We rent cleaning machines to shops, clinics and event halls, and each unit changes site and hands every few weeks.
We want a self-driving floor cleaning robot that sweeps, vacuums and washes in one pass, and that returns to our docking station.

1. 2,000 units a year. A middle-priced product.
2. At most 600 x 600 mm on plan, bristles included. It passes under shelving with 300 mm clear and turns on the spot in a 750 mm aisle.
3. At most 20 kg empty.
4. Wash a strip at least 350 mm wide at 0.5 m/s, sweep up to walls, and cross carpet without wetting it.
5. Carry 7.5 kg of water: 4 litres clean, 3.5 litres dirty. Hold 1 litre of dust.
6. 14 kPa suction at the fan, 300 W in total, two hours per charge at the top setting.
7. With full tanks, climb 8 degree ramps and hold there without power. Cross 25 mm thresholds. Never drive over a stair edge.
8. Survive daily knocks into walls at working speed, on wet floors, at 5 to 35 °C.
9. Untrained staff empty, rinse and change whatever gets dirty, without tools. A shut tank stays in when tugged with 60 N.
10. An emergency stop on top; IEC 63327.
11. The robot backs into our station. Heights are from the floor:
   - two charging contacts, 34 x 18 mm, on 91 mm centres, 173 high;
   - a fill mouth, 39 mm across, central, 231 high;
   - a locating slot, 46 x 16 mm, central, 139 high;
   - a dust port in the underside, 33 x 31 mm, 48 right of centre and 217 ahead of the contacts' face;
   - a drain, central, 54 ahead of that face.
12. The maker is a general appliance firm with plastics, sheet metal, machining, casting, rubber, printing and electronics assembly in house or at regular suppliers.

The designer's answer:

**What the brief loads**

Full, the robot weighs 17.8 + 7.5 = 25.3 kg, or 248 N. An 8 degree ramp pulls back with 248 x sin 8 = 35 N. A knock at 0.5 m/s brings 0.5 x 25.3 x 0.5² = 3.2 J.

**Fitting the aisle and the shelf**

1. *Round body, 510 mm across, two driven wheels near the middle.* The axle lies 30 mm ahead of centre, so the tail swings at 285 mm. A square body of this size has its rear corners 382 mm from the axle's middle and needs a 765 mm aisle.
2. *Clean tank above the deck, dirty tank below it.* The clean tank covers about 52,000 mm², so 4 litres take 77 mm of height. Stacking another 3.5 litres there adds 67 mm and takes the 278 mm robot past 300. The dirty tank is therefore a drawer that reaches over the roller's tunnel.
3. *Battery in the nose, water at the tail.* The 4.6 kg pack offsets part of the tanks' weight.

**Washing without spreading dirt**

4. *A 60 mm microfibre roller, 402 mm long.* Two spinning discs for a 350 mm strip would each be 175 mm across. The roller's tunnel takes 97 mm of length, and the difference would come out of the deep part of the dirty tank. A roller can also be rinsed as it turns: a bar with 16 outlets wets it, a steel scraper squeezes it, and a pump empties the tray.
5. *The motor lies inside the roller.* It gives 0.8 N m at 300 rpm. Floor friction asks about 17 N x 0.03 m = 0.5 N m at a friction of 1; the rest is for the scraper. Its 13 W of heat passes through a die-cast A380 end into the aluminium hood: at an estimated 3 K/W that is 39 K over the room.
6. *A worm gearmotor lifts the roller 17 mm for carpet, by a wire rope.* The lift needs 17 N x 0.064 m = 1.1 N m at the pivot and has 2. A rigid link would pass every bump to the worm. The rope hangs slack at work, and the roller follows the floor.

**Sweeping and air**

7. *A floating brush between the wheels, two side brushes ahead.* The main brush needs about 7 N x 0.5 x 0.025 m = 0.09 N m. Its 40 W motor and 13:45 belt are rated for 0.27. The side brushes' tines reach 7 mm past the flanks; 0.2 N m gives 1.8 N at their tips.
8. *The fan stands beside the bin.* 14 kPa over the 54 mm deck hole lifts it with 32 N, so ribs in its duct hold it down. A grille keeps fingers out while the bin is away.

**Pulling a full robot up a wet ramp**

9. *Each wheel has a 35 W motor and three 13:44 gear stages, 38.8:1.* The ramp asks 35 x 0.065 / 2 = 1.1 N m per wheel. If the roller also drags at its full torque, that adds 0.8 / 0.03 = 27 N, and the need is 2.0. The motor gives 0.084 x 38.8 x 0.8 = 2.6.
10. *Acetal gears run against glass-filled nylon.* At 2.4 N m the last mesh carries 2.4 / 0.0275 = 87 N, about 31 MPa at the tooth root (87 / (7.5 x 1.25 x 0.3), as the teeth overlap by 7.5 mm). The 5 N m peak doubles this and comes close to acetal's strength. The controller ends each peak after half a second, but the stress stays: the peak must be capped or the gears widened.
11. *A 10 mm stainless shaft in two 6000 bearings.* With the whole 248 N on one wheel, 18 mm outside the bearing's middle, it sees 45 MPa. If that wheel also skids sideways at a friction of 0.5, the flatted 8 mm end in the hub sees up to (124 x 65 + 248 x 6) / 42 = 227 MPa, close to the steel's yield. That is a weak spot: the shaft needs a stronger steel, such as 17-4PH, and is then to be tested.
12. *A spring presses each wheel down with about 56 N* (1.4 N/mm x 40 mm). On that load alone the ramp needs a friction of 35 / 112 = 0.31, and 0.55 with the roller dragging. This is the drive's weak spot: the motors can pull harder than a wet floor can hold. So the controller raises the roller wherever an accelerometer on the main board finds a slope of over 2 degrees. This brings the need on the ramp back to 0.31 but leaves the ramp unwashed; on gentler slopes the dragging roller asks at most (9 + 27) / 112 = 0.32.
13. *Spring brakes on the motors* hold 0.14 x 38.8 = 5.4 N m without power.

**Knocks, edges and the stop button**

14. *The bumper slides 5 mm on two 8 mm rods.* Guide cheeks 122 mm apart keep it from jamming when it is hit high. The springs absorb under 0.1 J; stops on the chassis and deck take the rest.
15. *Two distance sensors look down about 160 mm ahead of the front castor.* Four cliff sensors guard the wheels and the tail.
16. *The stop button opens the motor rail and closes the brakes.* The logic stays alive.

**How the pieces are made**

- Shells, chassis, tanks and ducts: injection moulded at this volume, mostly with 2.5 to 3 mm walls and 0.6 to 1 degree of draft. Where mould halves meet off the parting face, they lean 4 degrees. The chassis is one flame-retardant PC-ABS piece, since its wells and dust duct would otherwise be separate sealed parts.
- Tanks: ABS for the dirty one, PP for the clean one, each in two halves with flat weld faces.
- Gear cases and bearing carriers: PA6-GF30, with the seats bored after moulding.
- Mop hood: extruded 6063, faced at both ends, because they set the roller's axis.
- Brackets and mop arms: 2 mm stainless 304, laser-cut and folded.
- Shafts, stubs and the wheel arms' pins: stainless 303, turned.
- Bought: motors, pumps, fan, lidar, cameras, sensors, battery, computer, bearings, valves. The rear castors need a fork with a ramp, made to order.

**Leads and hoses**

- Leads run over and under the deck to the main board and the navigation computer, with slack at the wheel arms, brush, bumper and roller.
- Hoses are 6 mm outside for clean water, 9 for dirty, 13 for the overflow. The pickup tube is bent along the hood, so lifting swings its hose and does not fold it.

**Order of assembly**

1. Build the drive, brush and mop modules and the tanks aside.
2. Fit floor sensors, drives and castors to the chassis, then the side motors, lift and pumps.
3. Fit the brush and mop modules from below, then the bumper and battery.
4. Screw on the deck with its fan; add boards and cameras.
5. Add the tanks, contact panel, side panels, bin, upper shell, bottom cover and side brushes.
6. Put in the brush, roller and tray by hand.

**Check against the brief**

The model doesn't have the taller dirty tank, the larger battery, the clean tank's tap and hatch, the flap on the bin's chimney, the stronger wheel shafts, the capped peak torque or wider gears, the side cliff sensors farther forward, or wheels that grip a 25 mm edge. All of them hold up its release.

- Plan: 524 x 544 mm over the tines. Met.
- Height: 278 mm, and 284 with the taller dirty tank. Met.
- Turning: 642 mm over the tines. Met.
- Mass: 17.8 kg as modelled, 19.0 with the larger pack; the taller tank, the hatch and the drain tap come on top. To be weighed. At 26.5 kg full, the ramp needs a friction of 0.32 with the roller raised, and the wheel shaft sees up to 238 MPa.
- Washing 402 mm; tines past both flanks. Met.
- Speed: 88 rpm x 0.408 m = 0.6 m/s. Met.
- Carpet: a sensor in the robot's underside finds it and the roller rises 17 mm. The full rise takes 0.6 s, but the sensor leads the roller by only 228 mm, or 0.46 s at 0.5 m/s: the robot must slow down there, or the lift be faster. Whether it then rises in time, and drips, is to be tested.
- Clean water 4 litres. Met.
- Dust: 1.1 litres up to the cover, but about 0.75 below the inlet chimney's mouth; more can fall back out. 1 litre isn't shown: the chimney needs a flap, to be tested with a full bin.
- Dirty water: the tank holds 3.5 litres, but its float stops the pumps at about 3.2. Missed by 0.3. The tank must become about 6 mm taller (300,000 mm³ / 52,000 mm²), and the robot with it, while the station's heights stay. The contact panel's rib would then run into the contacts' legs and must be moved.
- Suction: 14 kPa at the fan. Met at its full 180 W, missed whenever the 300 W limit slows it; less at the brush.
- 300 W in total: the motors' ratings alone add up to 340 W, so the controller slows the fan whenever the total at the pack's gauge nears 300 W, at some cost in suction. To be tested; if suction falls short, the fan must draw less, or the buyer say which limit yields.
- Two hours: 22.4 V x 24 Ah = 538 Wh, or 1.8 hours at a steady 300 W. Missed, unless the mean draw stays under 269 W. The pack must grow to about 30 Ah (300 x 2 / 22.4 = 27, and a tenth in reserve), with some 1.2 kg more. Of the quarter more room this takes, the taller robot gives a third (6 mm on the pack's 78); the rest has to be found.
- Ramp: torque met; wet grip to be tested. Holding: brakes met; nose down, the arms unload the wheels, which then need a friction of 17.5 / (56 - 12.6) = 0.40. Grip to be tested; if it fails, the wheel springs must be stiffer.
- Thresholds: skids and ramped forks are there to climb them. A square 25 mm edge asks a friction of tan 52° = 1.3 of the driven wheels: their tread or size must change. To be tested, also aslant, as the side brushes' thumb screws hang 14.5 mm over the floor.
- Stair edges: stopping distance estimated at 135 mm. The side cliff sensors lead the wheels by only 157 - 30 = 127 mm, so they must move forward. To be tested.
- Emergency stop on top: met.
- Knocks, wet floors, 5 to 35 °C, IEC 63327: to be tested.
- Tank tug of 60 N: about 27 MPa in the contact panel's rib, against some 50 for PC-ABS, which holds as drawn; the sum must be redone when the rib moves for the taller tank. The weld between the drawer's front and the tank is to be tested.
- Tool-free care: met for the dirty tank, bin, filter, main brush, roller, tray and side brushes. Plain screws in the side brushes would ask for a screwdriver, so they have the same M3 x 8 thumb screw as the roller's cap; whether it works loose as they spin is to be tested. The clean tank is screwed down under the shell: missed there. It needs a drain tap and a mouth under a hatch in the shell, whose place has to be worked out. The battery needs the deck off, in the workshop.
- Station interfaces: contacts 173 mm high, mouth 231, slot 139; dust port 217 ahead, drain 54. Met.
- Price: not costed.

design.py (build123d, millimetres) builds the pieces and their assembly, and ends with product, the parts list, where each made piece names the folder of its shop programs. Its other words: bodies: what moves as one, the first standing still; joins: how the copies of a body hold; joints: a tree, each at 0 in the pose drawn; stops: copies that meet at the end of a range; couples: gears, screws, belts and cables; rolls: how it runs on the floor; springs: their two ends; cables: drawn only; order: each copy with the way it comes from, and how far; show: about six seconds of the product at work; along: threaded on before the wire is fixed; bends: pressed aside as the other moves; carries: the load of its use; yearly: how many are made in a year; spec: the ratings, loads, sizes and flows of such a product; drives: what moves each axis; tools: tool points with their payload. Part 1 of 5:

FILE: design.py
"""Commercial floor cleaning robot: it sweeps, vacuums and washes. It drives toward +y; the docking end faces -y."""

import functools
import math

from build123d import *


# ---- Mouldings and screws
WALL, THICK, DRAFT, DEEP_DRAFT, STRAIGHT = 2.5, 3, 1, 0.6, 9  # the last: how deep a hole goes without draft
# Thread-forming screw: boss, pilot hole, clearance hole
BOSS = {2.2: (5.5, 1.8, 2.5), 2.9: (6.5, 2.35, 3.2), 3.5: (7.5, 2.8, 3.9)}
SIDES = (-1, 1)
SHUT_OFF = 4  # the lean of a face on which a mould's halves meet
PRESS = 0.08  # a moulded seat is so much smaller than what is pressed into it

# ---- Skin
RADIUS, SKIRT_Z, BAND_Z, SHELL_Z, EAVE_Z, TOP_Z, HEIGHT = 255, 40, 154, 154.5, 241, 256, 278
SHELL_R, EAVE_R, TOP_R, SHELL_WALL = 252.5, 250, 218, 2.8
GROOVES_Z, GROOVE_W, GROOVE_DEPTH = [127.5 + 6 * k for k in range(4)], 2.6, 0.7
SEAM_X, SEAM_GAP, LEVEL_SEAM_Z = 136, 0.8, 104
TONGUE_R, TONGUE_TOP = 249.4, 160  # lip of the side panels behind the upper shell
PANEL_END_Y, PANEL_LUGS = 104, [(184, -155), (240, -15), (232, 62)]
GRILLE_Y, GRILLE_Z, GRILLE_PITCH, GRILLE_SLOTS, GRILLE_DOTS_Y = -188.5, 75, 5.3, (13, 21, 23, 23, 21, 13), -171.5
HUMP_FOOT, HUMP_TOP, HUMP_Z = 37, 24, 253.5
SIDE_HATCH, SIDE_HATCH_T, SIDE_HATCH_MAGNETS = (-123, -42, 83), 1.5, [(-84, 76), (-56, 76)]  # y, y, top; before the roller's right end
SIDE_HATCH_LEDGE, SIDE_HATCH_WAY_Z, SIDE_MAGNET_X = 3, 68, 232

# ---- Docking face; heights on it count from the upper shell's lower edge
DOCK_Y, DOCK_LEAN = -242.8, 1.6
DOCK = Plane((0, DOCK_Y, SHELL_Z), x_dir=(1, 0, 0), z_dir=(0, -math.cos(math.radians(DOCK_LEAN)), math.sin(math.radians(DOCK_LEAN))))
PANEL_HALF, PANEL_H, PANEL_CORNER, DOCK_BEVEL = 67, 39, 9, 1.2
PAD_X, PAD_V, PAD_W, PAD_H, PAD_T, PAD_LEG, PAD_BARB = 45.5, 19, 34, 18, 0.8, 10, 0.4
PANE_W, PANE_H, PANE_V, PANE_T = 34, 34, 19, 1.5
FUNNEL_V, FUNNEL_D, FUNNEL_HOLE = 76.5, 39, 36
FUNNEL_THREAD = (-8, -20)  # M16 x 1
IR_X, IR_V, IR_W, IR_H = 52.5, 77.5, 20, 8
PANEL_FEET, PANEL_FOOT_Z = [(s * PAD_X, -224) for s in SIDES], 168

# ---- Dirty water drawer
LIP_Z, LIP_HALF, LIP_RUN, NUB_X, NUB_W, NUB_H = 38, 100, 25, 48, 4, 1.5
DARK_HALF, DARK_Z, DARK_T = 64.5, (43, 151.5), 1.2
GRIP_HALF, GRIP_Z, GRIP_FRAME = 38, (52, 87.5), 3.5
NOTCH_HALF, NOTCH_Z, NOTCH_BACK_Y = 26, 106.5, -243
TONGUE_Z, TONGUE_Y, SLOT_HALF, SLOT_Z = 121.5, -249, 23, (131, 147)
BUTTON_HALF, BUTTON_Z, LATCH_TRAVEL = 14.5, (110, 119.5), 3.5
LATCH_HALF, LATCH_Y, LATCH_Z, LATCH_SEAT_Z, LATCH_PEG = 17, (-240, -232), (103, 157), 93, 4
DIRTY_HALF, DIRTY_Z, DIRTY_STEP, DIRTY_NOSE_Y = 131.5, (46, 154), (-144.3, 97), -25  # 3.5 litres under the lid; the float calls it full at 3.2
DIRTY_DENT, DRAIN, FLOAT, DIRTY_VENT = (45, -231.7), (0, -190), (40, -45), (-100, -60)
TANK_MOUTH, TANK_RING, TANK_RING_SQUEEZE, TANK_LID_H = (0, -135), (145, 3), 0.3, 8  # a hand goes in; O-ring 145 x 3
TANK_MOUTH_R = TANK_RING[0] / 2 + TANK_RING[1] - TANK_RING_SQUEEZE
ELBOW, DIRTY_INLET_Z = (90, -11), 142
TANK_MAGNET = (-5, FLOAT[1])  # tells the tank sensor over it that the drawer is in

# ---- Top
LIDAR_Y, CAP_D, CAP_T, LIDAR_HOLE = -30, 74, 4, 56
CAP_POSTS = [(sx * 30, LIDAR_Y + sy * 14) for sx in SIDES for sy in SIDES]
LIDAR_EARS, LIDAR_Z = [(-40, LIDAR_Y), (40, LIDAR_Y)], 244
LID_HALF, LID_Y, LID_Z, HATCH = 109, (12, 122), TOP_Z - THICK, (-94.5, 94.5, 15.5, 118.5)
MAGNET_D, MAGNET_H, MAGNET_GAP, MAGNETS = 6, 3, 0.2, [(s * 102.5, y) for y in (26, 108) for s in SIDES]
STOP_BUTTON, STOP_WELL_Z, START_BUTTON = (0, 178), 240, (62, 176)
SHELL_TOWERS, SHELL_FOOT_Z = [(s * x, y) for x, y in ((188, -44), (100, 168)) for s in SIDES], 171
CAMERA_PANE = (48, 184, 212)  # half width, bottom, top

# ---- Chassis and deck
CHASSIS_R, UNDER_Z, FLOOR_Z, BOSS_Z, COVE = 249, 43, 46, 58, THICK / 2  # the last: the radius in the thick walls' inside corners
TUNNEL_Y, TUNNEL_Z = (-142, -44.5), 93
WELL_HALF, WELL_Y, WELL_Z, LINK_WAY_Z = 138.5, (-8, 68), 107, (90, 57.5)
WHEEL_HOLE = (146, 220, -38, 107)
DECK_R, DECK_Z, DECK_TOP, DECK_REAR_Y, DECK_BOSS_Z = 246.3, 155, 158, -231, 168
DECK_TOWERS = [(s * x, y, z) for x, y, z in ((141, -192, BOSS_Z), (122, 10, 122), (121, 141, BOSS_Z)) for s in SIDES]
LOOM_HOLES = [(-98, -20, -18, 4), (-172, -130, 150, 176), (128, 160, 150, 170)]
BOTTOM_HALF, BOTTOM_Y, BOTTOM_R, BOTTOM_Z, BOTTOM_SCREWS, BRUSH_LEAD_HOLE = 128, 118, 244, 37, [(112, 130), (60, 226)], (-42, 22)
SKID_X, SKID = 50, [(140, BOTTOM_Z), (172, 8, 10), (196, 8, 10), (237, BOTTOM_Z)]
PIVOT_D, PIVOT_SCREW_X, LINK_T, SINK = 6, 16, 3, 3  # the last: by how many degrees both cleaning modules can follow the floor down
AIR_SLOTS_X = (8, 16, 24, 32, 40, 53)
SPRUE, SPRUE_D = (0, -25), 6

# ---- Drive modules; u runs forward from the axle, v up, and widths count outward from the gear case's inner face
AXLE_Y, WHEEL_R, RIM_R, WHEEL_X, WHEEL_W, WHEEL_WEB = 30, 65, 58, 186, 30, (17, 20)
ARM_X, ARM_W, ARM_SPLIT, ARM_LENGTH, ARM_SWING = 153, 29, 14.5, 90, (-6.4, 15)
PINION_TEETH, WHEEL_TEETH, SHIFT, FINE, COARSE = 13, 44, 0.3, 0.8, 1.25
STAGE = WHEEL_TEETH / PINION_TEETH
HUB_ROOM, CRUSH_RIB_R, CRUSH_RIB_X = 0.2, 0.6, 1.5
WHEEL_SEAT_R, SMALL_SEAT_R = 25.95 / 2, 18.95 / 2  # bored for bearings 6000 and 626
CASE_R, GEAR_PIN_D, ARM_PIN_D, MOTOR_PCD, SPRING_SEAT_V, SPRING_PEG = 33, 5, 8, 25, 35.5, 4
CASE_EARS = [(-36.3, 0, 0), (31.2, -28.8, 106), (63, -19.6, 106), (40.3, 44.7, -79)]  # u, v, the way to the wall
BRACKET_T, BRACKET_IN, BRACKET_RUN, BRACKET_NUTS, CLINCH_HOLE = 2, 29.6, (-12, 21), (0, 14), 5.4
BRACKET_RIBS_Y, BRACKET_RIB_X = [AXLE_Y + ARM_LENGTH + sum(BRACKET_NUTS) / 2 + 17 * k for k in (-1, 0, 1)], 130
HOUSING_PLAN, HOUSING_Z = [(143, -40), (223, -40), (223, 100), (192, 146), (143, 146)], 151
HOUSING_EARS, DROP_SENSOR = [(225.5, 28), (140.5, -26), (140.5, 139)], (168, 84)
HOUSING_STOP_Y, HOUSING_STOP_GAP, HOUSING_STOP_SIZE, HOUSING_STOP_LEAD = HOUSING_EARS[2][1], 0.3, (18, 16), (4, 7)  # the last two: across, down

# ---- Casters
REAR_CASTER, REAR_CASTER_SIZE = (148, -169), (30, 7, 6, UNDER_Z)  # wheel, its width, trail, height
REAR_CASTER_RAMP = (23, 50)  # the fork's reach forward and its slope
FRONT_CASTER, FRONT_CASTER_SIZE, CASTER_WELL_R = (0, 195), (50, 20, 15, 62), 45

# ---- Mop module; a runs forward from the roller's axis, b up
MOP_Y, MOP_R, MOP_X, MOP_LEFT_X, MOP_RIGHT_X = -88, 30, (-199, 211), -224, 225
ROLLER_X = (MOP_X[0] + 3, MOP_X[1] - 4.5)
TRAY_HALF, TRAY_FLOOR_B, TRAY_WING_B, TRAY_TAB_X, TRAY_TAB_B, SKIRT_B = 169, -26.5, (-7, -6), 108, -10, 2
TRAY_A, TRAY_WALL, TRAY_LIP_B, TRAY_POST_A, TRAY_MAGNETS_X, TRAY_PEGS_X = (-49, -30.7), 1.8, -1, -43, (-135, 0, 135), (-68, 68)
HOOD_IN, HOOD_T, HOOD_FLANGE_A, PICKUP_A = 33, 2.5, -48.5, -40.6
HOOD_PORTS = [(30.5, 30.5), (-30.5, 30.5), (34.5, -14), (-33.4, 6.5)]
PORT_OPENING, PORT_WAYS = 60, (225, 315, 180, 0)  # degrees: each screw port is open toward the roller
TUBE_D, TUBE_BORE, SPLINE_W = 52, 48, 4
MOP_MOTOR_X, MOP_MOTOR_PCD, MOP_SEAL_D = -113, 28, 16
ARCH_D, ARCH_T, THUMB_SCREW = 61, 4, (37.5, 6)
MOP_PIVOT_Y, MOP_ARM_X, MOP_ARM_SCREWS, MOP_LIFT = -24, 100, (9, 23), 15
MOP_ARMS_X, MOP_ARM_RUN, MOP_ARM_FLANGE, MOP_ARM_SCREW_X = [s * (MOP_ARM_X - 0.5) for s in SIDES], (2, 30), 21, 14
BAR_AT, BAR_X, BAR_END_X, BAR_BEND, BAR_TOP, BAR_HOLES, BAR_PITCH = (24, 25.5), -192, MOP_X[1] + 2.5, 9, 52, 16, 25
PICKUP_X, PICKUP_BEND, PICKUP_REACH, HOSE_BEND, HOSE_RUN_Z = 16, 16, 32, 28, 70  # the last: the recovery hose clears the raised hood's flange
SCRAPER_SCREWS_X, SCRAPER_B, SCRAPER_LIP, SCRAPER_ANGLE = (-170, -53, 63, 180), (13, 26), 7, 45
SCRAPER_T, SCRAPER_SCREW_B, BAR_TUBE, PICKUP_TUBE, PICKUP_B = 1, 21, (6, 1, 0.8), (8, 1), (-21.7, 29)  # tubes: diameter, wall, outlets
LIFT_AXIS, LIFT_FACE_X, LIFT_EYE, EYE_R, CRANK_R, CRANK_DROOP, LIFT_RATIO = (-85, 118), -190, (-11, 41), 4, 17, 30, 4
LIFT_MOTOR_SCREWS = [(a, b) for a in (6, -27) for b in (-9, 9)]
LIFT_RUN, LIFT_FLANGE, LIFT_FEET, LIFT_FOOT_Z, SMALL_CLINCH_HOLE = (-33, 12), 22, [(-24, 14), (4, 14)], TUNNEL_Z + THICK, 4.2

# ---- Main brush and side brushes; a and b as for the mop
BRUSH_Y, BRUSH_R, BRUSH_HALF, BRUSH_CORE_HALF, BRISTLE_HALF = 30, 25, 114, 110.5, 103.5
TROUGH_R, NECK_A, NECK_B, NECK_BORE, BOOT_T = 27, 10, 45, 30, 1
BOOT_CREST_R, BOOT_ROOT_R, BOOT_FLANK, BOOT_FOLDS = 23, 17, 4.5, 3
BRUSH_PIVOT_Y, BRUSH_FLOAT, BRUSH_MOTOR = 88, 10, (-8, 51.6)
BRUSH_SHAFT = (3.175, 1.2)  # a 555 motor's, and its flat
BRUSH_END_SCREWS, BELT_COVER_SCREWS = [(-31.5, 4.5), (31.5, 4.5)], [(-25, 24), (25, 24)]
GUARD_LATCH_X, GUARD_LATCH_W, GUARD_LATCH_A, GUARD_LATCH_B, GUARD_BARB, GUARD_SOLE_B = 70, 12, 33, -16, 0.7, 3 - BRUSH_R
BLOCK_W, BLOCK_FOOT_B, BLOCK_BOSS = 33, GUARD_SOLE_B + WALL, 8.5
BELT_PITCH, BELT_TEETH, BELT_CASE_X, BELT_COVER_T, BRUSH_LIP_T = 2.5, (45, 13), -132, 2, 2
SIDE_BRUSH, SIDE_BRUSH_R, SIDE_BRUSH_ARMS, SIDE_HUB_Z, SIDE_MOTOR_PITCH = (148, 175), 115, 5, (22, 34), 20

# ---- Air and water
INLET, OUTLET, OUTLET_D, DUCT_GASKET_T, BIN_GASKET_T = (0, BRUSH_Y + NECK_A), (48, 40), 24, 5, 3
FLAP_POCKET, FLAP_DEPTH, FLAP_T, FLAP_PRELOAD, FLAP_SCREWS = (32, 64, 24, 66), 5.6, 3, 1.2, [(40, 59), (56, 59)]
HOPPER, HOPPER_RIM_Z, HOPPER_FOOT_Z, CHUTE_SEAL_T = (32, 64, -21, 56), 153, 72, 3
PORT, PORT_ROOF_Z = (31.3, 64.7, -42, -11), 92  # the station's nozzle seals on the underside round it
COVER_LATCH_HALF, COVER_LATCH_Z, COVER_BARB = 12, (227, 233), 0.9
BIN_HALF, BIN_Y, BIN_Z, BIN_WINDOW = 92, (18, 116), (160, 243), (40, 94, 190, 236)  # 1.1 litres
FAN, DUCT, DUCT_Z = (138, 67), (94, 180, 25, 109), 243
DUCT_SEAL_T, DUCT_GROOVE, FAN_CAP_Z = 1.5, 1, 58
FAN_SLOT, FAN_SLOTS, FAN_BAR = (6, 22), (7, 2), 2  # the grille in the duct's window: across, up
DUCT_EARS = [(138, 22.5), (182.5, 67), (138, 111.5)]
CLEAN_R, CLEAN_Y, CLEAN_Z, CLEAN_OUTLET = 239, (-207, -63), (DECK_TOP, 172, 243), (-145, -160)  # 4 litres under the overflow
OVERFLOW, OVERFLOW_BORE, OVERFLOW_Z, SPOUT_L = (164, -154), 9, 239, 12
LEVEL_PROBE, FLOAT_SENSOR = (-70, -120), (FLOAT[0] + 10, FLOAT[1])
HALL_SENSOR, TANK_SENSOR_Z = (20, 12, 5, 2), DECK_TOP - 1  # length, width, height, corner
CLEAN_EARS = [(s * x, y) for x, y in ((30, -56), (92, -212)) for s in SIDES]
DOSING_PUMP, DOSING_FEET, PUMP_Z = (-145, -108), [(-16, -10), (-16, 10)], 104
RECOVERY_PUMP, RECOVERY_FEET, RECOVERY_HOLE = (158, -64), [(27, -21), (51, -21)], (150, -54)

# ---- Bumper, sensors and electrics
BUMPER_Y, BUMPER_END_Y, BUMPER_TRAVEL, BUMPER_FLANGE_R = 10, 111, 5, 240
ROD_X, ROD_Z, ROD_SEAT_Y = 72, WHEEL_R, 236
GUIDE_FACES, GUIDE_HALF, GUIDE_NUTS, GUIDE_SLOTS = (91, 215), 13, (-48, 48), (9, 0.6)  # rear, front
GUIDE_Y = sum(GUIDE_FACES) / 2
SONARS_X, EDGE_SENSORS_X, SONAR_Z, LASER_Z = (-122, -48, 48, 122), (-92, 92), 100, 128
BUMP_SWITCH, CLIFF_SENSOR, CARPET_SENSOR, SPEAKER_FOOT = (128, 199), (178, 157), (-24, 140), (-171, -157)
REAR_CLIFF_SENSOR, REAR_CLIFF_HOLE = (120, -203), (139.5, -151)
BATTERY_HALF, BATTERY_Y, BATTERY_Z = 98, (73, 219), (75, 153)
BATTERY_EARS = [(s * 107, y) for y in (132, 182) for s in SIDES]
BOARD, BOARD_SIZE, BOARD_T, BOARD_CORNER = (-155, 55), (100, 150), 1.6, 3
BOARD_HOLES = [(x, y) for x in (-45, 45) for y in (-70, 0, 70)]
PLUGS = {  # the board's sockets: x, y, turn
    "battery": (26, 67, 0), "charger": (-29.5, 56, 180), "computer": (-10, 57, 0), "pack data": (6, 57, 0), "left rear cliff": (33, -51, 0), "right rear cliff": (33, -43, 0),
    **{name: (-34 + 10 * k, 68, 0) for k, name in enumerate(("left nose cliff", "left cliff", "left bumper", "carpet", "sonars"))},
    **{name: (-34 + 11.5 * k, -68, 0) for k, name in enumerate(("left infrared", "right infrared", "main brush", "recovery pump", "speaker"))},
    **{name: (44, y, 90) for name, y in (("right nose cliff", 58), ("right cliff", 48), ("right bumper", 38), ("right side brush", 27), ("start", 16), ("fan", -14), ("right drive", -33.5), ("right drop", -49), ("float", -58.5))},
    **{name: (-44, y, 270) for name, y in (("left drop", 60), ("left drive", 44.5), ("stop", 28), ("left side brush", 16), ("roller", -14), ("lift", -32), ("dosing pump", -46), ("level", -57))}}
COMPUTER, COMPUTER_HOLES = (0, 170), [(x, y) for x in (-52, 52) for y in (-30, 30)]
CAMERA_Y, CAMERA_FEET, DOCK_CAMERA_Y, ANTENNAS = 225, [(-30, 210), (30, 210)], -218, [(-185, 142), (185, 142)]

# ---- Coil springs: wire, outside diameter, active coils, free length
WHEEL_COIL, BUMPER_COIL, LATCH_COIL = (1.8, 22, 9, 88), (0.8, 11, 6, 30), (0.5, 5.5, 6, 14)

ADD, CUT, KEEP = Mode.ADD, Mode.SUBTRACT, Mode.INTERSECT
FAR = 300
ALONG_X = Plane.YZ  # sketch x, y, height: world y, z, x
REARWARD = Plane.XZ  # sketch x, y, height: world x, z, -y


def slope(degrees):
    return math.tan(math.radians(degrees))


def polar(r, degrees, about=(0, 0)):
    return about[0] + r * math.cos(math.radians(degrees)), about[1] + r * math.sin(math.radians(degrees))


def both_sides(points):
    return [(s * x, y) for x, y in points for s in SIDES]


def shifted(at, places):
    return [(at[0] + x, at[1] + y) for x, y in places]


GEAR_2 = (COARSE * (PINION_TEETH + WHEEL_TEETH) / 2, 0)
GEAR_1_ANGLE, MOTOR_ANGLE, FINE_SPAN = 20, 52, FINE * (PINION_TEETH + WHEEL_TEETH) / 2
GEAR_1 = polar(FINE_SPAN, GEAR_1_ANGLE, GEAR_2)
DRIVE_MOTOR = polar(FINE_SPAN, MOTOR_ANGLE, GEAR_1)
DRIVE_MOTOR_SCREWS = [polar(MOTOR_PCD / 2, MOTOR_ANGLE + k, DRIVE_MOTOR) for k in (-105, 0, 105)]
MOP_PIVOT = (MOP_PIVOT_Y - MOP_Y, UNDER_Z - MOP_R)
BRUSH_PIVOT = (BRUSH_PIVOT_Y - BRUSH_Y, UNDER_Z - BRUSH_R)
PIVOTS = both_sides([(MOP_ARM_X, MOP_PIVOT_Y), (BRUSH_HALF + LINK_T / 2, BRUSH_PIVOT_Y)])
LIFT_SCREWS = [(LIFT_FACE_X + x, LIFT_AXIS[0] + a) for a, x in LIFT_FEET]
PULLEY_R = [n * BELT_PITCH / (2 * math.pi) - 0.3 for n in BELT_TEETH]


# ======== Sketches and features

def poly(points, r=0):
    """A closed outline. Its corners are rounded by r, or each by its own third number."""
    with BuildSketch() as sketch:
        Polygon(*[p[:2] for p in points], align=None)
        for p in points:
            if radius := (p[2] if len(p) > 2 else r):
                fillet(sketch.vertices().sort_by_distance((*p[:2], 0))[0], radius)
    return sketch.sketch.face()


def rect(x0, x1, y0, y1, r=0):
    with BuildSketch() as sketch:
        with Locations(((x0 + x1) / 2, (y0 + y1) / 2)):
            size = abs(x1 - x0), abs(y1 - y0)
            RectangleRounded(*size, r) if r else Rectangle(*size)
    return sketch.sketch.face()


def around(at, w, h, r=0):
    return rect(at[0] - w / 2, at[0] + w / 2, at[1] - h / 2, at[1] + h / 2, r)


def disc(d, at=(0, 0)):
    with BuildSketch() as sketch:
        with Locations(tuple(at[:2])):
            Circle(d / 2)
    return sketch.sketch.face()


def discs(d, places):
    return [disc(d, at) for at in places]


def flatted(d, flat, sides=(1,)):
    """A shaft's section with a flat that far from the axis, toward +y or on both sides."""
    return (disc(d) - [rect(-d, d, s * flat, s * d) for s in sides]).face()


def hull(circles, more=0):
    """The outline round circles (x, y, r), given anticlockwise."""
    circles = [(x, y, r + more) for x, y, r in circles]
    pairs = list(zip(circles, circles[1:] + circles[:1]))
    ways = [math.degrees(math.atan2(b[1] - a[1], b[0] - a[0]) - math.acos((a[2] - b[2]) / math.dist(a[:2], b[:2]))) for a, b in pairs]
    with BuildSketch() as sketch:
        with BuildLine():
            for k, (a, b) in enumerate(pairs):
                CenterArc(a[:2], a[2], ways[k - 1], (ways[k] - ways[k - 1]) % 360)
                Line(polar(a[2], ways[k], a), polar(b[2], ways[k], b))
        make_face()
    return sketch.sketch.face()


def teeth(module, count, shift=0):
    """Involute teeth, 20 degrees, the first on +x."""
    angle = math.radians(20)
    pitch = module * count / 2
    base, tip, root = pitch * math.cos(angle), pitch + module * (1 + shift), pitch - module * (1.25 - shift)
    involute = lambda a: math.tan(a) - a
    half = lambda r: math.degrees((math.pi / 2 - 0.08 + 2 * shift * math.tan(angle)) / count + involute(angle) - involute(math.acos(min(base / r, 1))))
    low = max(base, root)
    radii, edges, ends = (low, low + 0.45 * (tip - low), tip), [], []
    for k in range(count):
        flanks = [[polar(r, k * 360 / count + s * half(r)) for r in (root, *radii)] for s in SIDES]
        for flank in flanks:
            edges += [Edge.make_three_point_arc(*flank[1:])] + ([Edge.make_line(*flank[:2])] if low > root else [])
        edges.append(Edge.make_line(flanks[0][-1], flanks[1][-1]))
        ends += [flanks[0][0], flanks[1][0]]
    ends = ends[1:] + ends[:1]
    face = Face(Wire(edges + [Edge.make_line(a, b) for a, b in zip(ends[::2], ends[1::2])]))
    return face if face.normal_at().Z > 0 else -face


def pad(sketch, z0, z1, draft=0, on=Plane.XY, mode=ADD):
    """Extrudes one sketch or several from height z0 to z1 over the plane; with draft it narrows on the way."""
    faces = [f if f.normal_at().Z > 0 else -f for s in (sketch if isinstance(sketch, list) else [sketch]) for f in s.faces()]
    solids = [extrude(face, abs(z1 - z0), taper=draft, mode=Mode.PRIVATE).solid() for face in faces]
    return add([on.location * Pos(0, 0, z0) * (solid if z1 > z0 else solid.mirror(Plane.XY)) for solid in solids], mode=mode)


def cut(sketch, z0, z1, draft=0, on=Plane.XY):
    return pad(sketch, z0, z1, draft, on, CUT)


def spun(profile, at=((0, 0),), on=Plane.XY, mode=ADD):
    """Revolves a profile of (radius, height) about the plane's normal, at each place."""
    with BuildPart() as one:
        revolve(Plane.XZ * poly(profile), Axis.Z)
    return add([on.location * Pos(*p[:2]) * one.part for p in at], mode=mode)


def hole(d, places, mouth, floor, on=Plane.XY):
    """Cored holes with a lead-in, which taper beyond their straight part."""
    way, r = math.copysign(1, floor - mouth), d / 2
    straight = STRAIGHT if d > 2 else 2
    tapered = max(abs(floor - mouth) - straight, 0)
    knee = [(r, mouth + way * straight)] if tapered else []
    spun([(0, mouth), (r + 0.4, mouth), (r, mouth + way * 0.4), *knee, (r - tapered * slope(DEEP_DRAFT), floor), (0, floor)], places, on, CUT)


def bosses(places, z0, z1, screw=2.9, floor=None, on=Plane.XY):
    """Screw bosses that stand on height z0, with a pilot hole from z1 down to floor."""
    outside, pilot, _ = BOSS[screw]
    way = math.copysign(1, z1 - z0)
    spun([(0, z0 - way), (outside / 2 + (abs(z1 - z0) + 1) * slope(DEEP_DRAFT), z0 - way), (outside / 2, z1), (0, z1)], places, on)
    hole(pilot, places, z1, z0 if floor is None else floor, on)


def towers(places, mouth_z, foot_z, through):
    """Hollow screw towers that hang from a wall: the screw's head sits in the foot."""
    bore = lambda z: 3.9 + (z - foot_z) * slope(DEEP_DRAFT)
    spun([(0, foot_z), (bore(foot_z) + 2, foot_z), (bore(mouth_z) + 2, mouth_z - 1), (0, mouth_z - 1)], places)
    seat, r = foot_z + THICK, through / 2
    spun([(0, foot_z), (r, foot_z), (r, seat), (bore(seat), seat), (bore(mouth_z), mouth_z), (0, mouth_z)], places, mode=CUT)


def at_level(edges, z):
    return ShapeList(edge for edge in edges if all(abs(edge.position_at(k).Z - z) < 1e-4 for k in (0, 0.5, 1)))


def corners(body, inside=True, least=50):
    """The edges at which two faces meet in an inside corner, or in an outside one, of so many degrees or more."""
    sides, found = {}, ShapeList()
    for face in body.faces():
        for edge in face.edges():
            sides.setdefault(edge, []).append(face)
    for edge, faces in sides.items():
        at = edge.position_at(0.5)
        a, b = faces[0].normal_at(at), faces[-1].normal_at(at)
        if a.get_angle(b) > least and body.part.is_inside(at + (a - b) * 0.05) == inside:
            found.append(edge)
    return found


def blunt(sketch, z0, z1, draft, r, mode=ADD):
    """A pad whose far edge is rounded by r."""
    with BuildPart() as body:
        pad(sketch, z0, z1, draft)
        if r:
            fillet(at_level(body.edges(), z1), r)
    return add(body.part, mode=mode)


def tray(outline, rim_z, floor_z, wall=WALL, inside=0, outside=0):
    """An open moulded box: outline(inset) is its plan at the rim; inside and outside are the radii round its floor."""
    blunt(outline(0), rim_z, floor_z, DRAFT, outside)
    blunt(outline(wall), rim_z, floor_z + math.copysign(wall, rim_z - floor_z), DRAFT, inside, CUT)


def rounded(face, r):
    """The outline with all its sharp corners rounded."""
    with BuildSketch() as sketch:
        add(face)
        fillet(sketch.vertices(), r)
    return sketch.sketch.face()


def bent(path, t, r):
    """The section of sheet along a path of corners, which is the sheet's right-hand face; r is the inner bend radius."""
    ways = [(Vector(b) - Vector(a)).normalized() for a, b in zip(path, path[1:])]
    near, far = [], []
    for p, a, b in zip(path, ways[:1] + ways, ways + ways[-1:]):
        left = Vector(-a.Y - b.Y, a.X + b.X) * (t / (1 + a.dot(b)))
        turn = round(a.cross(b).Z, 6)
        near.append((*p, 0 if not turn else r + t * (turn > 0)))
        far.append((p[0] + left.X, p[1] + left.Y, 0 if not turn else r + t * (turn < 0)))
    return poly(near + far[::-1])


# ======== The skin

def band_r(z):
    return RADIUS - (z - SKIRT_Z) * slope(DRAFT)


def band_line(z0, z1):
    """The outside of the silver band, going up, with its four grooves."""
    points = [(band_r(z0), z0)]
    for z in GROOVES_Z:
        points += [(band_r(z) - depth, z + k * GROOVE_W / 2) for k, depth in ((-1, 0), (-0.35, GROOVE_DEPTH), (0.35, GROOVE_DEPTH), (1, 0))]
    return points + [(band_r(z1), z1)]


@functools.cache
def band(inset):
    """All that lies inside the silver band's face, less inset."""
    with BuildPart() as body:
        spun([(0, 0), (band_r(0) - inset, 0), (band_r(200) - inset, 200), (0, 200)])
    return body.part


@functools.cache
def crown(inset):
    """The upper shell's outer body, less inset: wall, bevel, top, docking flat and the hump over the funnel."""
    with BuildPart() as body:
        spun([(0, SHELL_Z), (SHELL_R - inset, SHELL_Z), (EAVE_R - inset, EAVE_Z - 0.65 * inset, 5 - inset),
              (TOP_R - 0.22 * inset, TOP_Z - inset, 16 - inset), (0, TOP_Z - inset)])
        foot, top, z = HUMP_FOOT - 1.4 * inset, HUMP_TOP - 0.4 * inset, HUMP_Z - inset - SHELL_Z
        low = EAVE_Z + 2 - SHELL_Z
        pad(poly([(-foot, low), (foot, low), (top, z, 5 - inset), (-top, z, 5 - inset)]), 0.5 - inset, -26, on=DOCK)
        cut(rect(-FAR, FAR, -10, FAR), -inset, 30, on=DOCK)
    return body.part


# ======== Shells

def lid_plan(more):
    return rect(-LID_HALF - more, LID_HALF + more, LID_Y[0] - more, LID_Y[1] + more, 4 + more)


def dock_openings(more):
    """For the contact panel and the two infrared windows."""
    half, top, r = PANEL_HALF + more, PANEL_H + more, PANEL_CORNER + more
    return [poly([(-half, -3), (half, -3), (half, top, r), (-half, top, r)])] + [around((s * IR_X, IR_V), IR_W + 2 * more, IR_H + 2 * more, 2.5 + more) for s in SIDES]


def make_upper_shell():
    """Black PC-ABS moulding, pulled upward, with a slide at each end."""
    under, well = TOP_Z - SHELL_WALL, LID_Z - MAGNET_H - MAGNET_GAP
    with BuildPart() as shell:
        add(crown(0))
        add(crown(SHELL_WALL), mode=CUT)
        # docking face
        cut(dock_openings(0)[0], 1, -4, on=DOCK)
        cut([disc(FUNNEL_HOLE, (0, FUNNEL_V))] + dock_openings(0)[1:], 1, -SHELL_WALL, on=DOCK)
        cut(dock_openings(DOCK_BEVEL), 0, -DOCK_BEVEL, 45, DOCK)
        # depth camera's window
        cut(rect(-CAMERA_PANE[0], CAMERA_PANE[0], *CAMERA_PANE[1:], 6), -230, -FAR, on=REARWARD)
        # lidar
        cut([disc(LIDAR_HOLE, (0, LIDAR_Y))] + discs(BOSS[2.2][2], CAP_POSTS), under - 1, TOP_Z)
        bosses(LIDAR_EARS, under, LIDAR_Z, floor=under + 0.5)
        # the lid's ledge, with a well for each pair of magnets
        pad(lid_plan(3), under + 0.3, LID_Z - WALL)
        pad(discs(14.5, MAGNETS), LID_Z - 1, well - MAGNET_H - 2, DRAFT)
        cut(lid_plan(0.5), TOP_Z, LID_Z)
        cut(rect(*HATCH, 6), LID_Z, LID_Z - WALL)
        cut(discs(10.2, MAGNETS), LID_Z, well, DRAFT)
        cut(discs(MAGNET_D + 0.15, MAGNETS), well, well - MAGNET_H)
        # well of the stop button, start button, screw towers
        spun([(0, STOP_WELL_Z - WALL), (25.5, STOP_WELL_Z - WALL, 4), (29, under + 1), (0, under + 1)], [STOP_BUTTON])
        spun([(0, STOP_WELL_Z), (23.5, STOP_WELL_Z, 2), (27, TOP_Z), (0, TOP_Z)], [STOP_BUTTON], mode=CUT)
        cut(discs(16.2, [STOP_BUTTON, START_BUTTON]), STOP_WELL_Z - 4, TOP_Z)
        towers(SHELL_TOWERS, TOP_Z, SHELL_FOOT_Z, BOSS[3.5][2])
    return shell.part


def side_panel():
    """The right panel of the silver band, pulled sideways: lugs under the chassis, a lip behind the upper shell."""
    lip_in = TONGUE_R - WALL
    with BuildPart() as panel:
        spun([(RADIUS - SHELL_WALL, SKIRT_Z + 0.1), (RADIUS - 0.8, SKIRT_Z), *band_line(SKIRT_Z + 0.8, BAND_Z - 0.6), (band_r(BAND_Z) - 0.6, BAND_Z - 0.1), (TONGUE_R, BAND_Z),
              (TONGUE_R, TONGUE_TOP), (lip_in, TONGUE_TOP - 0.1), (lip_in, BAND_Z - 2.4), (band_r(BAND_Z) - SHELL_WALL, BAND_Z - 2.6)])
        pad(rect(SEAM_X + SEAM_GAP / 2, FAR, -FAR, PANEL_END_Y), 0, FAR, mode=KEEP)
        with BuildPart():  # lugs
            for x, y in PANEL_LUGS:
                pad(around((y, UNDER_Z - WALL / 2), 14, WALL + 0.4, 0.8), x + 22, x - 6, DEEP_DRAFT, ALONG_X)
            add(band(1.5), mode=KEEP)
            cut(discs(BOSS[2.9][2], PANEL_LUGS), 0, FLOOR_Z)
    return panel.part


def hatch_outline(inset, top=SIDE_HATCH[2]):
    y0, y1, _ = SIDE_HATCH
    return poly([(y0 + inset, 0), (y1 - inset, 0), (y1 - inset, top, 4), (y0 + inset, top, 4)])


def make_right_panel():
    """The washing roller is drawn out through its notch."""
    x, way = SIDE_MAGNET_X, SIDE_MAGNET_X - MAGNET_GAP
    with BuildPart() as panel:
        add(side_panel())
        with BuildPart():  # wells for the hatch's magnets
            pad(discs(14.5, SIDE_HATCH_MAGNETS), RADIUS, way - MAGNET_H - 2, DEEP_DRAFT, ALONG_X)
            add(band(2), mode=KEEP)
        with BuildPart(mode=CUT):
            pad(hatch_outline(0), 200, FAR, on=ALONG_X)
            add(band(SIDE_HATCH_T), mode=CUT)
        cut(hatch_outline(SIDE_HATCH_LEDGE, SIDE_HATCH_WAY_Z), 200, FAR, on=ALONG_X)
        cut(discs(10.4, SIDE_HATCH_MAGNETS), RADIUS, way, DEEP_DRAFT, ALONG_X)
        cut(discs(MAGNET_D + 0.15, SIDE_HATCH_MAGNETS), x, way - MAGNET_H, on=ALONG_X)
    return panel.part


def make_roller_hatch():
    """Lies flush in the right panel on two magnets; a finger under the skirt pulls it off."""
    x = SIDE_MAGNET_X
    with BuildPart() as hatch:
        add(side_panel())
        pad(hatch_outline(0.3, SIDE_HATCH[2] - 0.3), 200, FAR, on=ALONG_X, mode=KEEP)
        add(band(SIDE_HATCH_T), mode=CUT)
        with BuildPart():
            pad(discs(9.6, SIDE_HATCH_MAGNETS), RADIUS, x, DEEP_DRAFT, ALONG_X)
            add(band(0.7), mode=KEEP)
        cut(discs(MAGNET_D + 0.15, SIDE_HATCH_MAGNETS), x, x + MAGNET_H, on=ALONG_X)
        with BuildPart(mode=CUT):  # cores the posts out under the magnets
            pad(discs(4.6, SIDE_HATCH_MAGNETS), x + MAGNET_H, RADIUS, DEEP_DRAFT, ALONG_X)
            add(band(SIDE_HATCH_T), mode=KEEP)
    return hatch.part


def make_left_panel():
    rows = [GRILLE_Z + (k - 2.5) * GRILLE_PITCH for k in range(len(GRILLE_SLOTS))]
    with BuildPart() as panel:
        add(side_panel())
        mirror(about=Plane.YZ, mode=Mode.REPLACE)
        cut([around((GRILLE_Y, z), length, 2.6, 1.2) for z, length in zip(rows, GRILLE_SLOTS)] + discs(2, [(GRILLE_DOTS_Y, z) for z in rows]), -200, -150, DEEP_DRAFT, ALONG_X)
    return panel.part


def sonar_seat(x):
    """How far forward the back of a sensor's sleeve lies in the bumper."""
    return round(BUMPER_Y + math.sqrt((band_r(SONAR_Z) - SHELL_WALL) ** 2 - (abs(x) + 10.5) ** 2) - 4)


def make_bumper():
    """The front of the silver band; it slides back on two rods."""
    inner, flange = band_r(BAND_Z) - SHELL_WALL, BUMPER_FLANGE_R
    shift = Pos(0, BUMPER_Y)
    with BuildPart() as bumper:
        spun([(RADIUS - SHELL_WALL, SKIRT_Z + 0.1), (RADIUS - 0.8, SKIRT_Z), *band_line(SKIRT_Z + 0.8, BAND_Z - 1.2), (band_r(BAND_Z) - 0.8, BAND_Z - 0.4),
              (flange, BAND_Z), (flange, BAND_Z - 2.3), (inner, BAND_Z - 2.7, SHELL_WALL / 2)], [(0, BUMPER_Y)])
        pad(rect(-FAR, FAR, BUMPER_END_Y, FAR), 0, FAR, mode=KEEP)
        front = -(RADIUS + BUMPER_Y)
        with BuildPart():  # the rods' seats
            pad(discs(14, [(s * ROD_X, ROD_Z) for s in SIDES]), front, -ROD_SEAT_Y, DEEP_DRAFT, REARWARD)
            add(shift * band(1.5), mode=KEEP)
        fillet(corners(bumper), 1)
        with BuildPart():
            pad(around((0, UNDER_Z + THICK / 2), 120, WALL), front, -ROD_SEAT_Y, DEEP_DRAFT, REARWARD)  # the ledge that stops on the chassis
            cut(disc(2 * CHASSIS_R, (0, BUMPER_TRAVEL)), 0, FAR)
            pad([rect(s * ROD_X - 1.2, s * ROD_X + 1.2, ROD_Z, BAND_Z - 1.5) for s in SIDES], front, -flange, DEEP_DRAFT, REARWARD)  # they bring a high knock down to the rods
            for x in SONARS_X + EDGE_SENSORS_X:
                pad(disc(21.5, (x, SONAR_Z)), front, -sonar_seat(x), DEEP_DRAFT, REARWARD)
            pad(around((0, LASER_Z), 56, 20, 4), front, -RADIUS + 3, DEEP_DRAFT, REARWARD)
            pad([around((s * BUMP_SWITCH[0], BOSS_Z + 7), 2.6, 6) for s in SIDES], front, -BUMP_SWITCH[1] - 5, DEEP_DRAFT, REARWARD)  # flags
            add(shift * band(1.5), mode=KEEP)
        for z0, z1 in ((UNDER_Z - 1, FLOOR_Z + 1), (SONAR_Z - 12, LASER_Z + 12)):  # the roots of the ledge and of the sleeves
            fillet([edge for edge in corners(bumper) if z0 < edge.bounding_box().min.Z and edge.bounding_box().max.Z < z1], 1)
        for x in SONARS_X + EDGE_SENSORS_X:
            cut(disc(16.3, (x, SONAR_Z)), -sonar_seat(x), front, DEEP_DRAFT, REARWARD)
        cut(around((0, LASER_Z), 50.35, 14.35, 2.1), -RADIUS + 3, front, DEEP_DRAFT, REARWARD)
        hole(ARM_PIN_D - PRESS, [(s * ROD_X, ROD_Z) for s in SIDES], -ROD_SEAT_Y, -ROD_SEAT_Y - BUMPER_ROD[0][1], REARWARD)
        cut(discs(7, [(s * ROD_X, ROD_Z) for s in SIDES]), -ROD_SEAT_Y - BUMPER_ROD[0][1], -251, DRAFT, REARWARD)
    return bumper.part


def make_contact_panel():
    """Carries the charging pads and the docking camera's pane, and stands on the deck."""
    half, root, tip = PANEL_HALF - 0.5, -DOCK_Y - 1.5, -PANEL_FEET[0][1] - 5
    outline = lambda i: poly([(i - half, 0), (half - i, 0), (half - i, PANEL_H - 0.5 - i, PANEL_CORNER - 0.5 - i), (i - half, PANEL_H - 0.5 - i, PANEL_CORNER - 0.5 - i)])
    with BuildPart() as panel:
        pad(outline(0), -WALL, 0, on=DOCK)
        chamfer([e for e in panel.faces().sort_by(Axis.Y)[0].edges() if e.center().Z > SHELL_Z + 1], 1)
        pad(rect(-PAD_X - 6, PAD_X + 6, DECK_TOP + 0.2, DECK_TOP + 2.2), root, -DECK_REAR_Y - 2, DEEP_DRAFT, REARWARD)  # takes the latch's pull
        cut(around((0, PANE_V), PANE_W, PANE_H, 1), 0, -PANE_T, on=DOCK)
        cut(around((0, PANE_V + 1), PANE_W - 6, PANE_H - 8, 1), 0, -WALL, on=DOCK)
        cut([around((s * PAD_X + k * (PAD_W - PAD_T) / 2, PAD_V), PAD_T + 0.1, PAD_H + 0.1) for s in SIDES for k in SIDES], 0, -WALL, on=DOCK)
        pad([around((x, PANEL_FOOT_Z + WALL / 2), 12, WALL + 0.35, 0.8) for x, _ in PANEL_FEET], root, tip, DEEP_DRAFT, REARWARD)  # feet and their ribs
        pad([around((x + s * 4.8, PANEL_FOOT_Z + 4.5), 1.8, 7) for x, _ in PANEL_FEET for s in SIDES], root, tip + 0.5, DEEP_DRAFT, REARWARD)
        cut(discs(BOSS[2.9][2], PANEL_FEET), PANEL_FOOT_Z - 1, PANEL_FOOT_Z + WALL + 1)
    return panel.part


def pad_barb(side):
    """(across, z) of a barb on a leg's edge, behind the panel."""
    edge = side * PAD_H / 2
    return [(edge, -WALL - 0.05), (edge + side * PAD_BARB, -WALL - 0.05), (edge, -WALL - 3)]


def make_charging_pad():
    """Nickel-plated brass; its two barbed legs pass through the panel, and one takes the lead."""
    top = 2 * PAD_T
    with BuildPart() as contact:
        pad(bent([(PAD_W / 2, top - PAD_LEG), (PAD_W / 2, top), (-PAD_W / 2, top), (-PAD_W / 2, top - PAD_LEG)], PAD_T, PAD_T), -PAD_H / 2, PAD_H / 2, on=Plane.XZ)
        for s in SIDES:
            pad([poly(pad_barb(k)) for k in SIDES], s * PAD_W / 2, s * (PAD_W / 2 - PAD_T), on=ALONG_X)
    return contact.part


def pane_outline():
    return around((0, 0), PANE_W - 0.3, PANE_H - 0.3, 1)


def make_dock_pane():
    with BuildPart() as pane:
        pad(pane_outline(), 0, PANE_T)
    return pane.part


def make_fill_funnel():
    """Leads the station's nozzle to the fill valve, which screws into it."""
    rim, barrel, (top, bottom) = FUNNEL_D / 2, FUNNEL_HOLE / 2 - 0.05, FUNNEL_THREAD
    with BuildPart() as funnel:
        spun([(8, top), (11, top), (11.2, -4), (rim - 2.2, 1), (rim - 0.5, 1), (rim, 0.5), (rim, 0), (barrel, 0), (barrel, -SHELL_WALL), (13.6, -5.6), (13.4, top - WALL),
              (11, top - WALL), (10.85, bottom), (8, bottom)])
    return funnel.part


def make_infrared_window():
    with BuildPart() as window:
        pad(around((0, 0), IR_W + 5, IR_H + 5, 3), -1.5, 0)
        pad(around((0, 0), IR_W - 0.2, IR_H - 0.2, 2.4), 0, 1.2)
    return window.part


def make_camera_pane():
    """Curved pane before the depth camera."""
    half, z0, z1 = CAMERA_PANE
    with BuildPart() as pane:
        pad(rect(0.05 - half, half - 0.05, z0 + 0.05, z1 - 0.05, 6), -230, -FAR, on=REARWARD)
        add(crown(0), mode=KEEP)
        add(crown(SHELL_WALL), mode=CUT)
    return pane.part


def make_lidar_cap():
    """Guards the lidar; its origin lies on the shell's top."""
    top, r = HEIGHT - TOP_Z, CAP_D / 2
    with BuildPart() as cap:
        spun([(0, top), (r - 0.2, top, 1.5), (r, top - CAP_T), (r - 2, top - CAP_T), (r - 2.1, top - 2), (0, top - 2)])
        bosses([(x, y - LIDAR_Y) for x, y in CAP_POSTS], top - 2, 0, 2.2, floor=14)
    return cap.part


def make_lid():
    """Lifts off the dust bin's hatch. Four pairs of magnets hold it with 28 N, and its ribs hold the bin on its gasket."""
    with BuildPart() as lid:
        pad(lid_plan(0), LID_Z, TOP_Z)
        cut(around((0, LID_Y[1]), 44, 26, 10), LID_Z, TOP_Z)  # for a finger
        pad(discs(9.6, MAGNETS), LID_Z, LID_Z - MAGNET_H, DRAFT)
        cut(discs(MAGNET_D + 0.15, MAGNETS), LID_Z - MAGNET_H, LID_Z)
        pad([rect(x - 0.9, x + 0.9, BIN_Y[0] + 6, BIN_Y[1] - 6) for x in (-80, -42, 42, 80)], LID_Z, BIN_Z[1] + WALL, DEEP_DRAFT)
    return lid.part


# ======== Dirty water drawer

def dark_outline(more):
    """The dark pad's outline: round the latch's notch and round the grip's frame."""
    half, (z0, z1), notch = DARK_HALF + more, (DARK_Z[0] - more, DARK_Z[1] + more), NOTCH_HALF + WALL - more
    low, frame = NOTCH_Z - 2 + more, GRIP_FRAME - more
    return (poly([(-half, z0), (half, z0), (half, z1), (notch, z1), (notch, low, 4), (-notch, low, 4), (-notch, z1), (-half, z1)], 1)
            - rect(-GRIP_HALF - frame, GRIP_HALF + frame, GRIP_Z[0] - frame, GRIP_Z[1] + frame, 4)).face()


def make_tank_fascia():
    """The drawer's front, pulled rearward."""
    half, back = SEAM_X - SEAM_GAP / 2, -NOTCH_BACK_Y
    seam = [(band_r(LEVEL_SEAM_Z) - depth, LEVEL_SEAM_Z + dz) for dz, depth in ((-0.6, 0), (-0.3, 0.6), (0.3, 0.6), (0.6, 0))]
    low = LIP_Z - NUB_H
    line = band_line(low - 1, BAND_Z)
    edge = [(NUB_X - NUB_W / 2, LIP_Z), (NUB_X - NUB_W / 4, low), (NUB_X + NUB_W / 4, low), (NUB_X + NUB_W / 2, LIP_Z), (LIP_HALF, LIP_Z), (LIP_HALF + LIP_RUN, SKIRT_Z), (half, SKIRT_Z), (half, FAR)]
    with BuildPart() as fascia:
        spun([(line[0][0] - THICK, low - 1), line[0], *seam, *line[1:], (band_r(BAND_Z) - THICK, BAND_Z)])
        pad(poly([(-x, z) for x, z in reversed(edge)] + edge), 0, FAR, on=REARWARD, mode=KEEP)
        with BuildPart():  # the latch's recess, its ribs and guides
            pad(rect(-NOTCH_HALF - WALL, NOTCH_HALF + WALL, NOTCH_Z - WALL, BAND_Z), back + 10, back - 2.7, DEEP_DRAFT, REARWARD)
            pad([rect(s * (NOTCH_HALF + 1), s * (DIRTY_DENT[0] - 1.5), z - 1.8, z) for s in SIDES for z in (BAND_Z - 0.3, NOTCH_Z + 20)], back + 10, back - 6, DEEP_DRAFT, REARWARD)
            add(band(2), mode=KEEP)
            pad([rect(s * (LATCH_HALF + 0.2), s * (LATCH_HALF + 2.2), NOTCH_Z - 2, BAND_Z - 0.5) for s in SIDES], back - 2, back - 2.7 - 3, DEEP_DRAFT, REARWARD)
        with BuildPart(mode=CUT):
            pad(dark_outline(0.15), 200, FAR, on=REARWARD)
            add(band(DARK_T), mode=CUT)
        cut(poly([(-NOTCH_HALF, NOTCH_Z, 2), (NOTCH_HALF, NOTCH_Z, 2), (NOTCH_HALF, FAR), (-NOTCH_HALF, FAR)]), back + 15, back, DEEP_DRAFT, REARWARD)
        cut(rect(-BUTTON_HALF - 0.2, BUTTON_HALF + 0.2, BUTTON_Z[0] - LATCH_TRAVEL, BUTTON_Z[1]), back + 15, back - 4, on=REARWARD)
        cut(rect(-GRIP_HALF, GRIP_HALF, *GRIP_Z, 3), 200, FAR, on=REARWARD)
    return fascia.part

def make_dock_pad():
    """Takes the knock of the station. The band's grooves run on across it."""
    with BuildPart() as plate:
        pad(dark_outline(0), 200, FAR, on=REARWARD)
        add(band(-0.2), mode=KEEP)
        add(band(DARK_T), mode=CUT)
        for z in GROOVES_Z:
            spun([(band_r(z) + out, z + k * GROOVE_W / 2) for k, out in ((-1.2, 0.4), (-0.35, -0.2), (0.35, -0.2), (1.2, 0.4))], mode=CUT)
    return plate.part


def make_grip_cup():
    """The finger pocket behind the fascia's frame; its roof seats the latch spring."""
    floor, half = -DIRTY_DENT[1] + 1.3, GRIP_HALF + THICK
    section = lambda i: poly([(-260, GRIP_Z[0] - 4 + i), (-floor - i, GRIP_Z[0] - 1 + i, 14 - i), (-floor - i, LATCH_SEAT_Z - 0.06 - i, 3 - i), (-260, LATCH_SEAT_Z + 0.2 - i)])
    with BuildPart() as cup:
        for inset, mode in ((0, ADD), (2, CUT)):
            with BuildPart(mode=mode) as body:
                pad(section(inset), -FAR, FAR, on=ALONG_X)
                pad(poly([(inset - half - 0.3, -260), (half + 0.3 - inset, -260), (half - inset, -floor + 1), (inset - half, -floor + 1)]), 0, FAR, mode=KEEP)
                if inset:
                    fillet([edge for edge in corners(body, False) if edge.center().Y > -259], inset / 2 - 0.1)
        add(band(THICK), mode=KEEP)
    return cup.part


def make_tank_tongue():
    """Dark cap in the notch, with a slot for the station's hook."""
    half, back, face = NOTCH_HALF - 0.4, -NOTCH_BACK_Y, -TONGUE_Y
    with BuildPart() as tongue:
        pad(rect(-half, half, TONGUE_Z, BAND_Z, 1), back, face, DRAFT, REARWARD)
        cut([rect(2 - half, half - 2, TONGUE_Z + 2, SLOT_Z[0] - 2, 0.5), rect(2 - half, half - 2, SLOT_Z[1] + 2, BAND_Z - 2, 0.5)], back, face - 2, DRAFT, REARWARD)
        cut(rect(-SLOT_HALF, SLOT_HALF, *SLOT_Z, 1), face, back + 1.2, DRAFT, REARWARD)
    return tongue.part


def make_tank_latch():
    """Acetal slider: its top catches behind the contact panel, and the thumb presses its button down."""
    (front, back), (z0, z1) = (-y for y in LATCH_Y), LATCH_Z
    with BuildPart() as latch:
        pad(rect(-LATCH_HALF, LATCH_HALF, z0, z1), front, front - WALL, on=REARWARD)
        pad([rect(x - 1, x + 1, z0, z1) for x in (1 - LATCH_HALF + 0.2, LATCH_HALF - 1.2)], front - 1, back, DEEP_DRAFT, REARWARD)
        cut(poly([(-front + 1, z1), (-back + 1, z1 - 5), (-back + 1, z1 + 1), (-front + 1, z1 + 1)]), -FAR, FAR, on=ALONG_X)  # lead-in
        pad(rect(-BUTTON_HALF, BUTTON_HALF, *BUTTON_Z, 1), front, -TONGUE_Y + 1, DEEP_DRAFT, REARWARD)
        cut(rect(2 - BUTTON_HALF, BUTTON_HALF - 2, BUTTON_Z[0] + 2, BUTTON_Z[1] - 2, 0.5), front - WALL, -TONGUE_Y - 1, DEEP_DRAFT, REARWARD)
        pad(rect(-1.4, 1.4, z0 - LATCH_PEG, z0), front, front - WALL, on=REARWARD)  # spring peg
    return latch.part


def dirty_plan(inset, nose_y=DIRTY_NOSE_Y):
    """The dirty tank's plan at its weld."""
    dent = rect(-DIRTY_DENT[0] - inset, DIRTY_DENT[0] + inset, -FAR, DIRTY_DENT[1] + inset)
    plan = (disc(2 * (band_r(LEVEL_SEAM_Z) - THICK - inset)) & rect(inset - DIRTY_HALF, DIRTY_HALF - inset, -FAR, nose_y - inset)) - dent
    return rounded(plan.face(), 4)


def make_dirty_tub():
    """Lower half of the dirty tank; its nose lies over the roller's tunnel."""
    step_y, step_z = DIRTY_STEP
    with BuildPart() as tub:
        for inset, mode in ((0, ADD), (WALL, CUT)):
            with BuildPart(mode=mode) as body:
                pad(dirty_plan(inset), LEVEL_SEAM_Z, DIRTY_Z[0] + inset, DRAFT)
                drop = (step_z - DIRTY_Z[0] + 1) * slope(DRAFT)
                cut(poly([(step_y - inset - drop, DIRTY_Z[0] - 1), (0, DIRTY_Z[0] - 1), (0, step_z + inset), (step_y - inset, step_z + inset, WALL / 2 + inset)]), -FAR, FAR, on=ALONG_X)
                fillet([edge for edge in corners(body, False) if edge.center().Z < LEVEL_SEAM_Z - 1], WALL / 2 if inset else WALL)
        cut(disc(14.15, DRAIN), 0, DIRTY_Z[0] + WALL)
    return tub.part


def make_dirty_top():
    """Upper half of the dirty tank, with the mouth through which it is scrubbed."""
    z, r, ledge = DIRTY_Z[1], TANK_MOUTH_R, DIRTY_Z[1] - TANK_LID_H
    with BuildPart() as top:
        tray(dirty_plan, LEVEL_SEAM_Z, z, inside=WALL / 2, outside=WALL)
        blunt(disc(2 * (r + WALL), TANK_MOUTH), z - 1, ledge - 2, DRAFT, WALL)
        pad(disc(MAGNET_D + 4, TANK_MAGNET), z - 1, z - MAGNET_H - 2, DRAFT)
        fillet(at_level(corners(top), z - WALL), WALL / 2)
        cut(disc(MAGNET_D + 0.15, TANK_MAGNET), z, z - MAGNET_H)
        spun([(0, z), (r + 1, z), (r + 0.05, z - 1.2), (r - 0.05, ledge, 0.8), (r - 2.5, ledge), (r - 2.5, ledge - 2), (0, ledge - 2)], [TANK_MOUTH], mode=CUT)
        cut(disc(20, DIRTY_VENT), z, z - WALL)
        cut(disc(14, (ELBOW[0], DIRTY_INLET_Z)), -DIRTY_NOSE_Y, 5 - DIRTY_NOSE_Y, on=REARWARD)
    return top.part


def make_tank_lid():
    """A dished plug with a bar to grip. Its O-ring holds it with about 35 N, and the deck lies 1 above it."""
    r, root, groove = TANK_MOUTH_R - 0.6, TANK_RING[0] / 2, (TANK_LID_H / 2 - 2, TANK_LID_H / 2 + 2)
    with BuildPart() as lid:
        spun([(0, 0), (r - 0.6, 0), (r, 0.6), (r, groove[0]), (root, groove[0] + 0.2), (root, groove[1] - 0.2), (r, groove[1]), (r, TANK_LID_H), (root - 1.8, TANK_LID_H), (root - 2, 2), (0, 2)])
        with BuildPart():
            pad(around((0, 0), 2 * r, 2.4), 2, TANK_LID_H, DRAFT)
            pad(disc(2 * root - 2), 0, TANK_LID_H, mode=KEEP)
    return lid.part


# ======== Chassis and deck

def chassis_wells(out):
    """The rooms under the chassis; out = THICK gives their outsides."""
    z0, r = UNDER_Z, COVE + out
    blunt(rect(-FAR, FAR, TUNNEL_Y[0] - out, TUNNEL_Y[1] + out), z0, TUNNEL_Z + out, DRAFT, r)
    blunt(rect(-WELL_HALF - out, WELL_HALF + out, WELL_Y[0] - out, WELL_Y[1] + out, r + 1), z0, WELL_Z + out, DEEP_DRAFT, r)
    blunt(disc(2 * (CASTER_WELL_R + out), FRONT_CASTER), z0, FRONT_CASTER_SIZE[3] + out, DRAFT, COVE)
    blunt([rect(x - 3.5 - out, x + 3.5 + out, TUNNEL_Y[1] - 9, WELL_Y[0] + 9) for x, _ in PIVOTS[:2]], z0, LINK_WAY_Z[0] + out, DEEP_DRAFT, r)  # for the links
    blunt([rect(x - 3.5 - out, x + 3.5 + out, WELL_Y[1] - 9, y + 9 + out, r + 0.5) for x, y in PIVOTS[2:]], z0, LINK_WAY_Z[1] + out, DEEP_DRAFT, r)


def caster_seat(at, z, high, ribs):
    """ribs: the reach of each, by its angle."""
    spun([(10, z), (12.4, z), (12.25, z + high), (10.15, z + high)], [at])
    pad([Pos(*at) * Rot(0, 0, angle) * rect(11, reach, -1.1, 1.1) for angle, reach in ribs.items()], z, z + high, DEEP_DRAFT)


def port_shaft():
    """The room from the station's port in the underside up to the hopper's foot; its front leans where it opens into the hopper."""
    front, knee = PORT[3], HOPPER_FOOT_Z - 8
    with BuildPart() as room:
        pad(rect(*PORT), UNDER_Z, PORT_ROOF_Z, DEEP_DRAFT)
        cut(poly([(front, knee), (front, PORT_ROOF_Z), (front - (PORT_ROOF_Z - knee) * slope(SHUT_OFF), PORT_ROOF_Z)]), 0, FAR, on=ALONG_X)
        fillet([edge for edge in corners(room, False) if edge.center().Z > UNDER_Z + 1], COVE)
    return room.part


def hopper_floor(down, y0=PORT[3], y1=HOPPER[3]):
    """What lies over the hopper's sloping floor, or over a plane so much under it, seen from the side."""
    z = lambda y: HOPPER_FOOT_Z - down + (y - PORT[3]) * (WELL_Z + THICK - HOPPER_FOOT_Z) / (HOPPER[3] - PORT[3])
    return poly([(y0, z(y0)), (y1, z(y1)), (y1, FAR), (y0, FAR)])
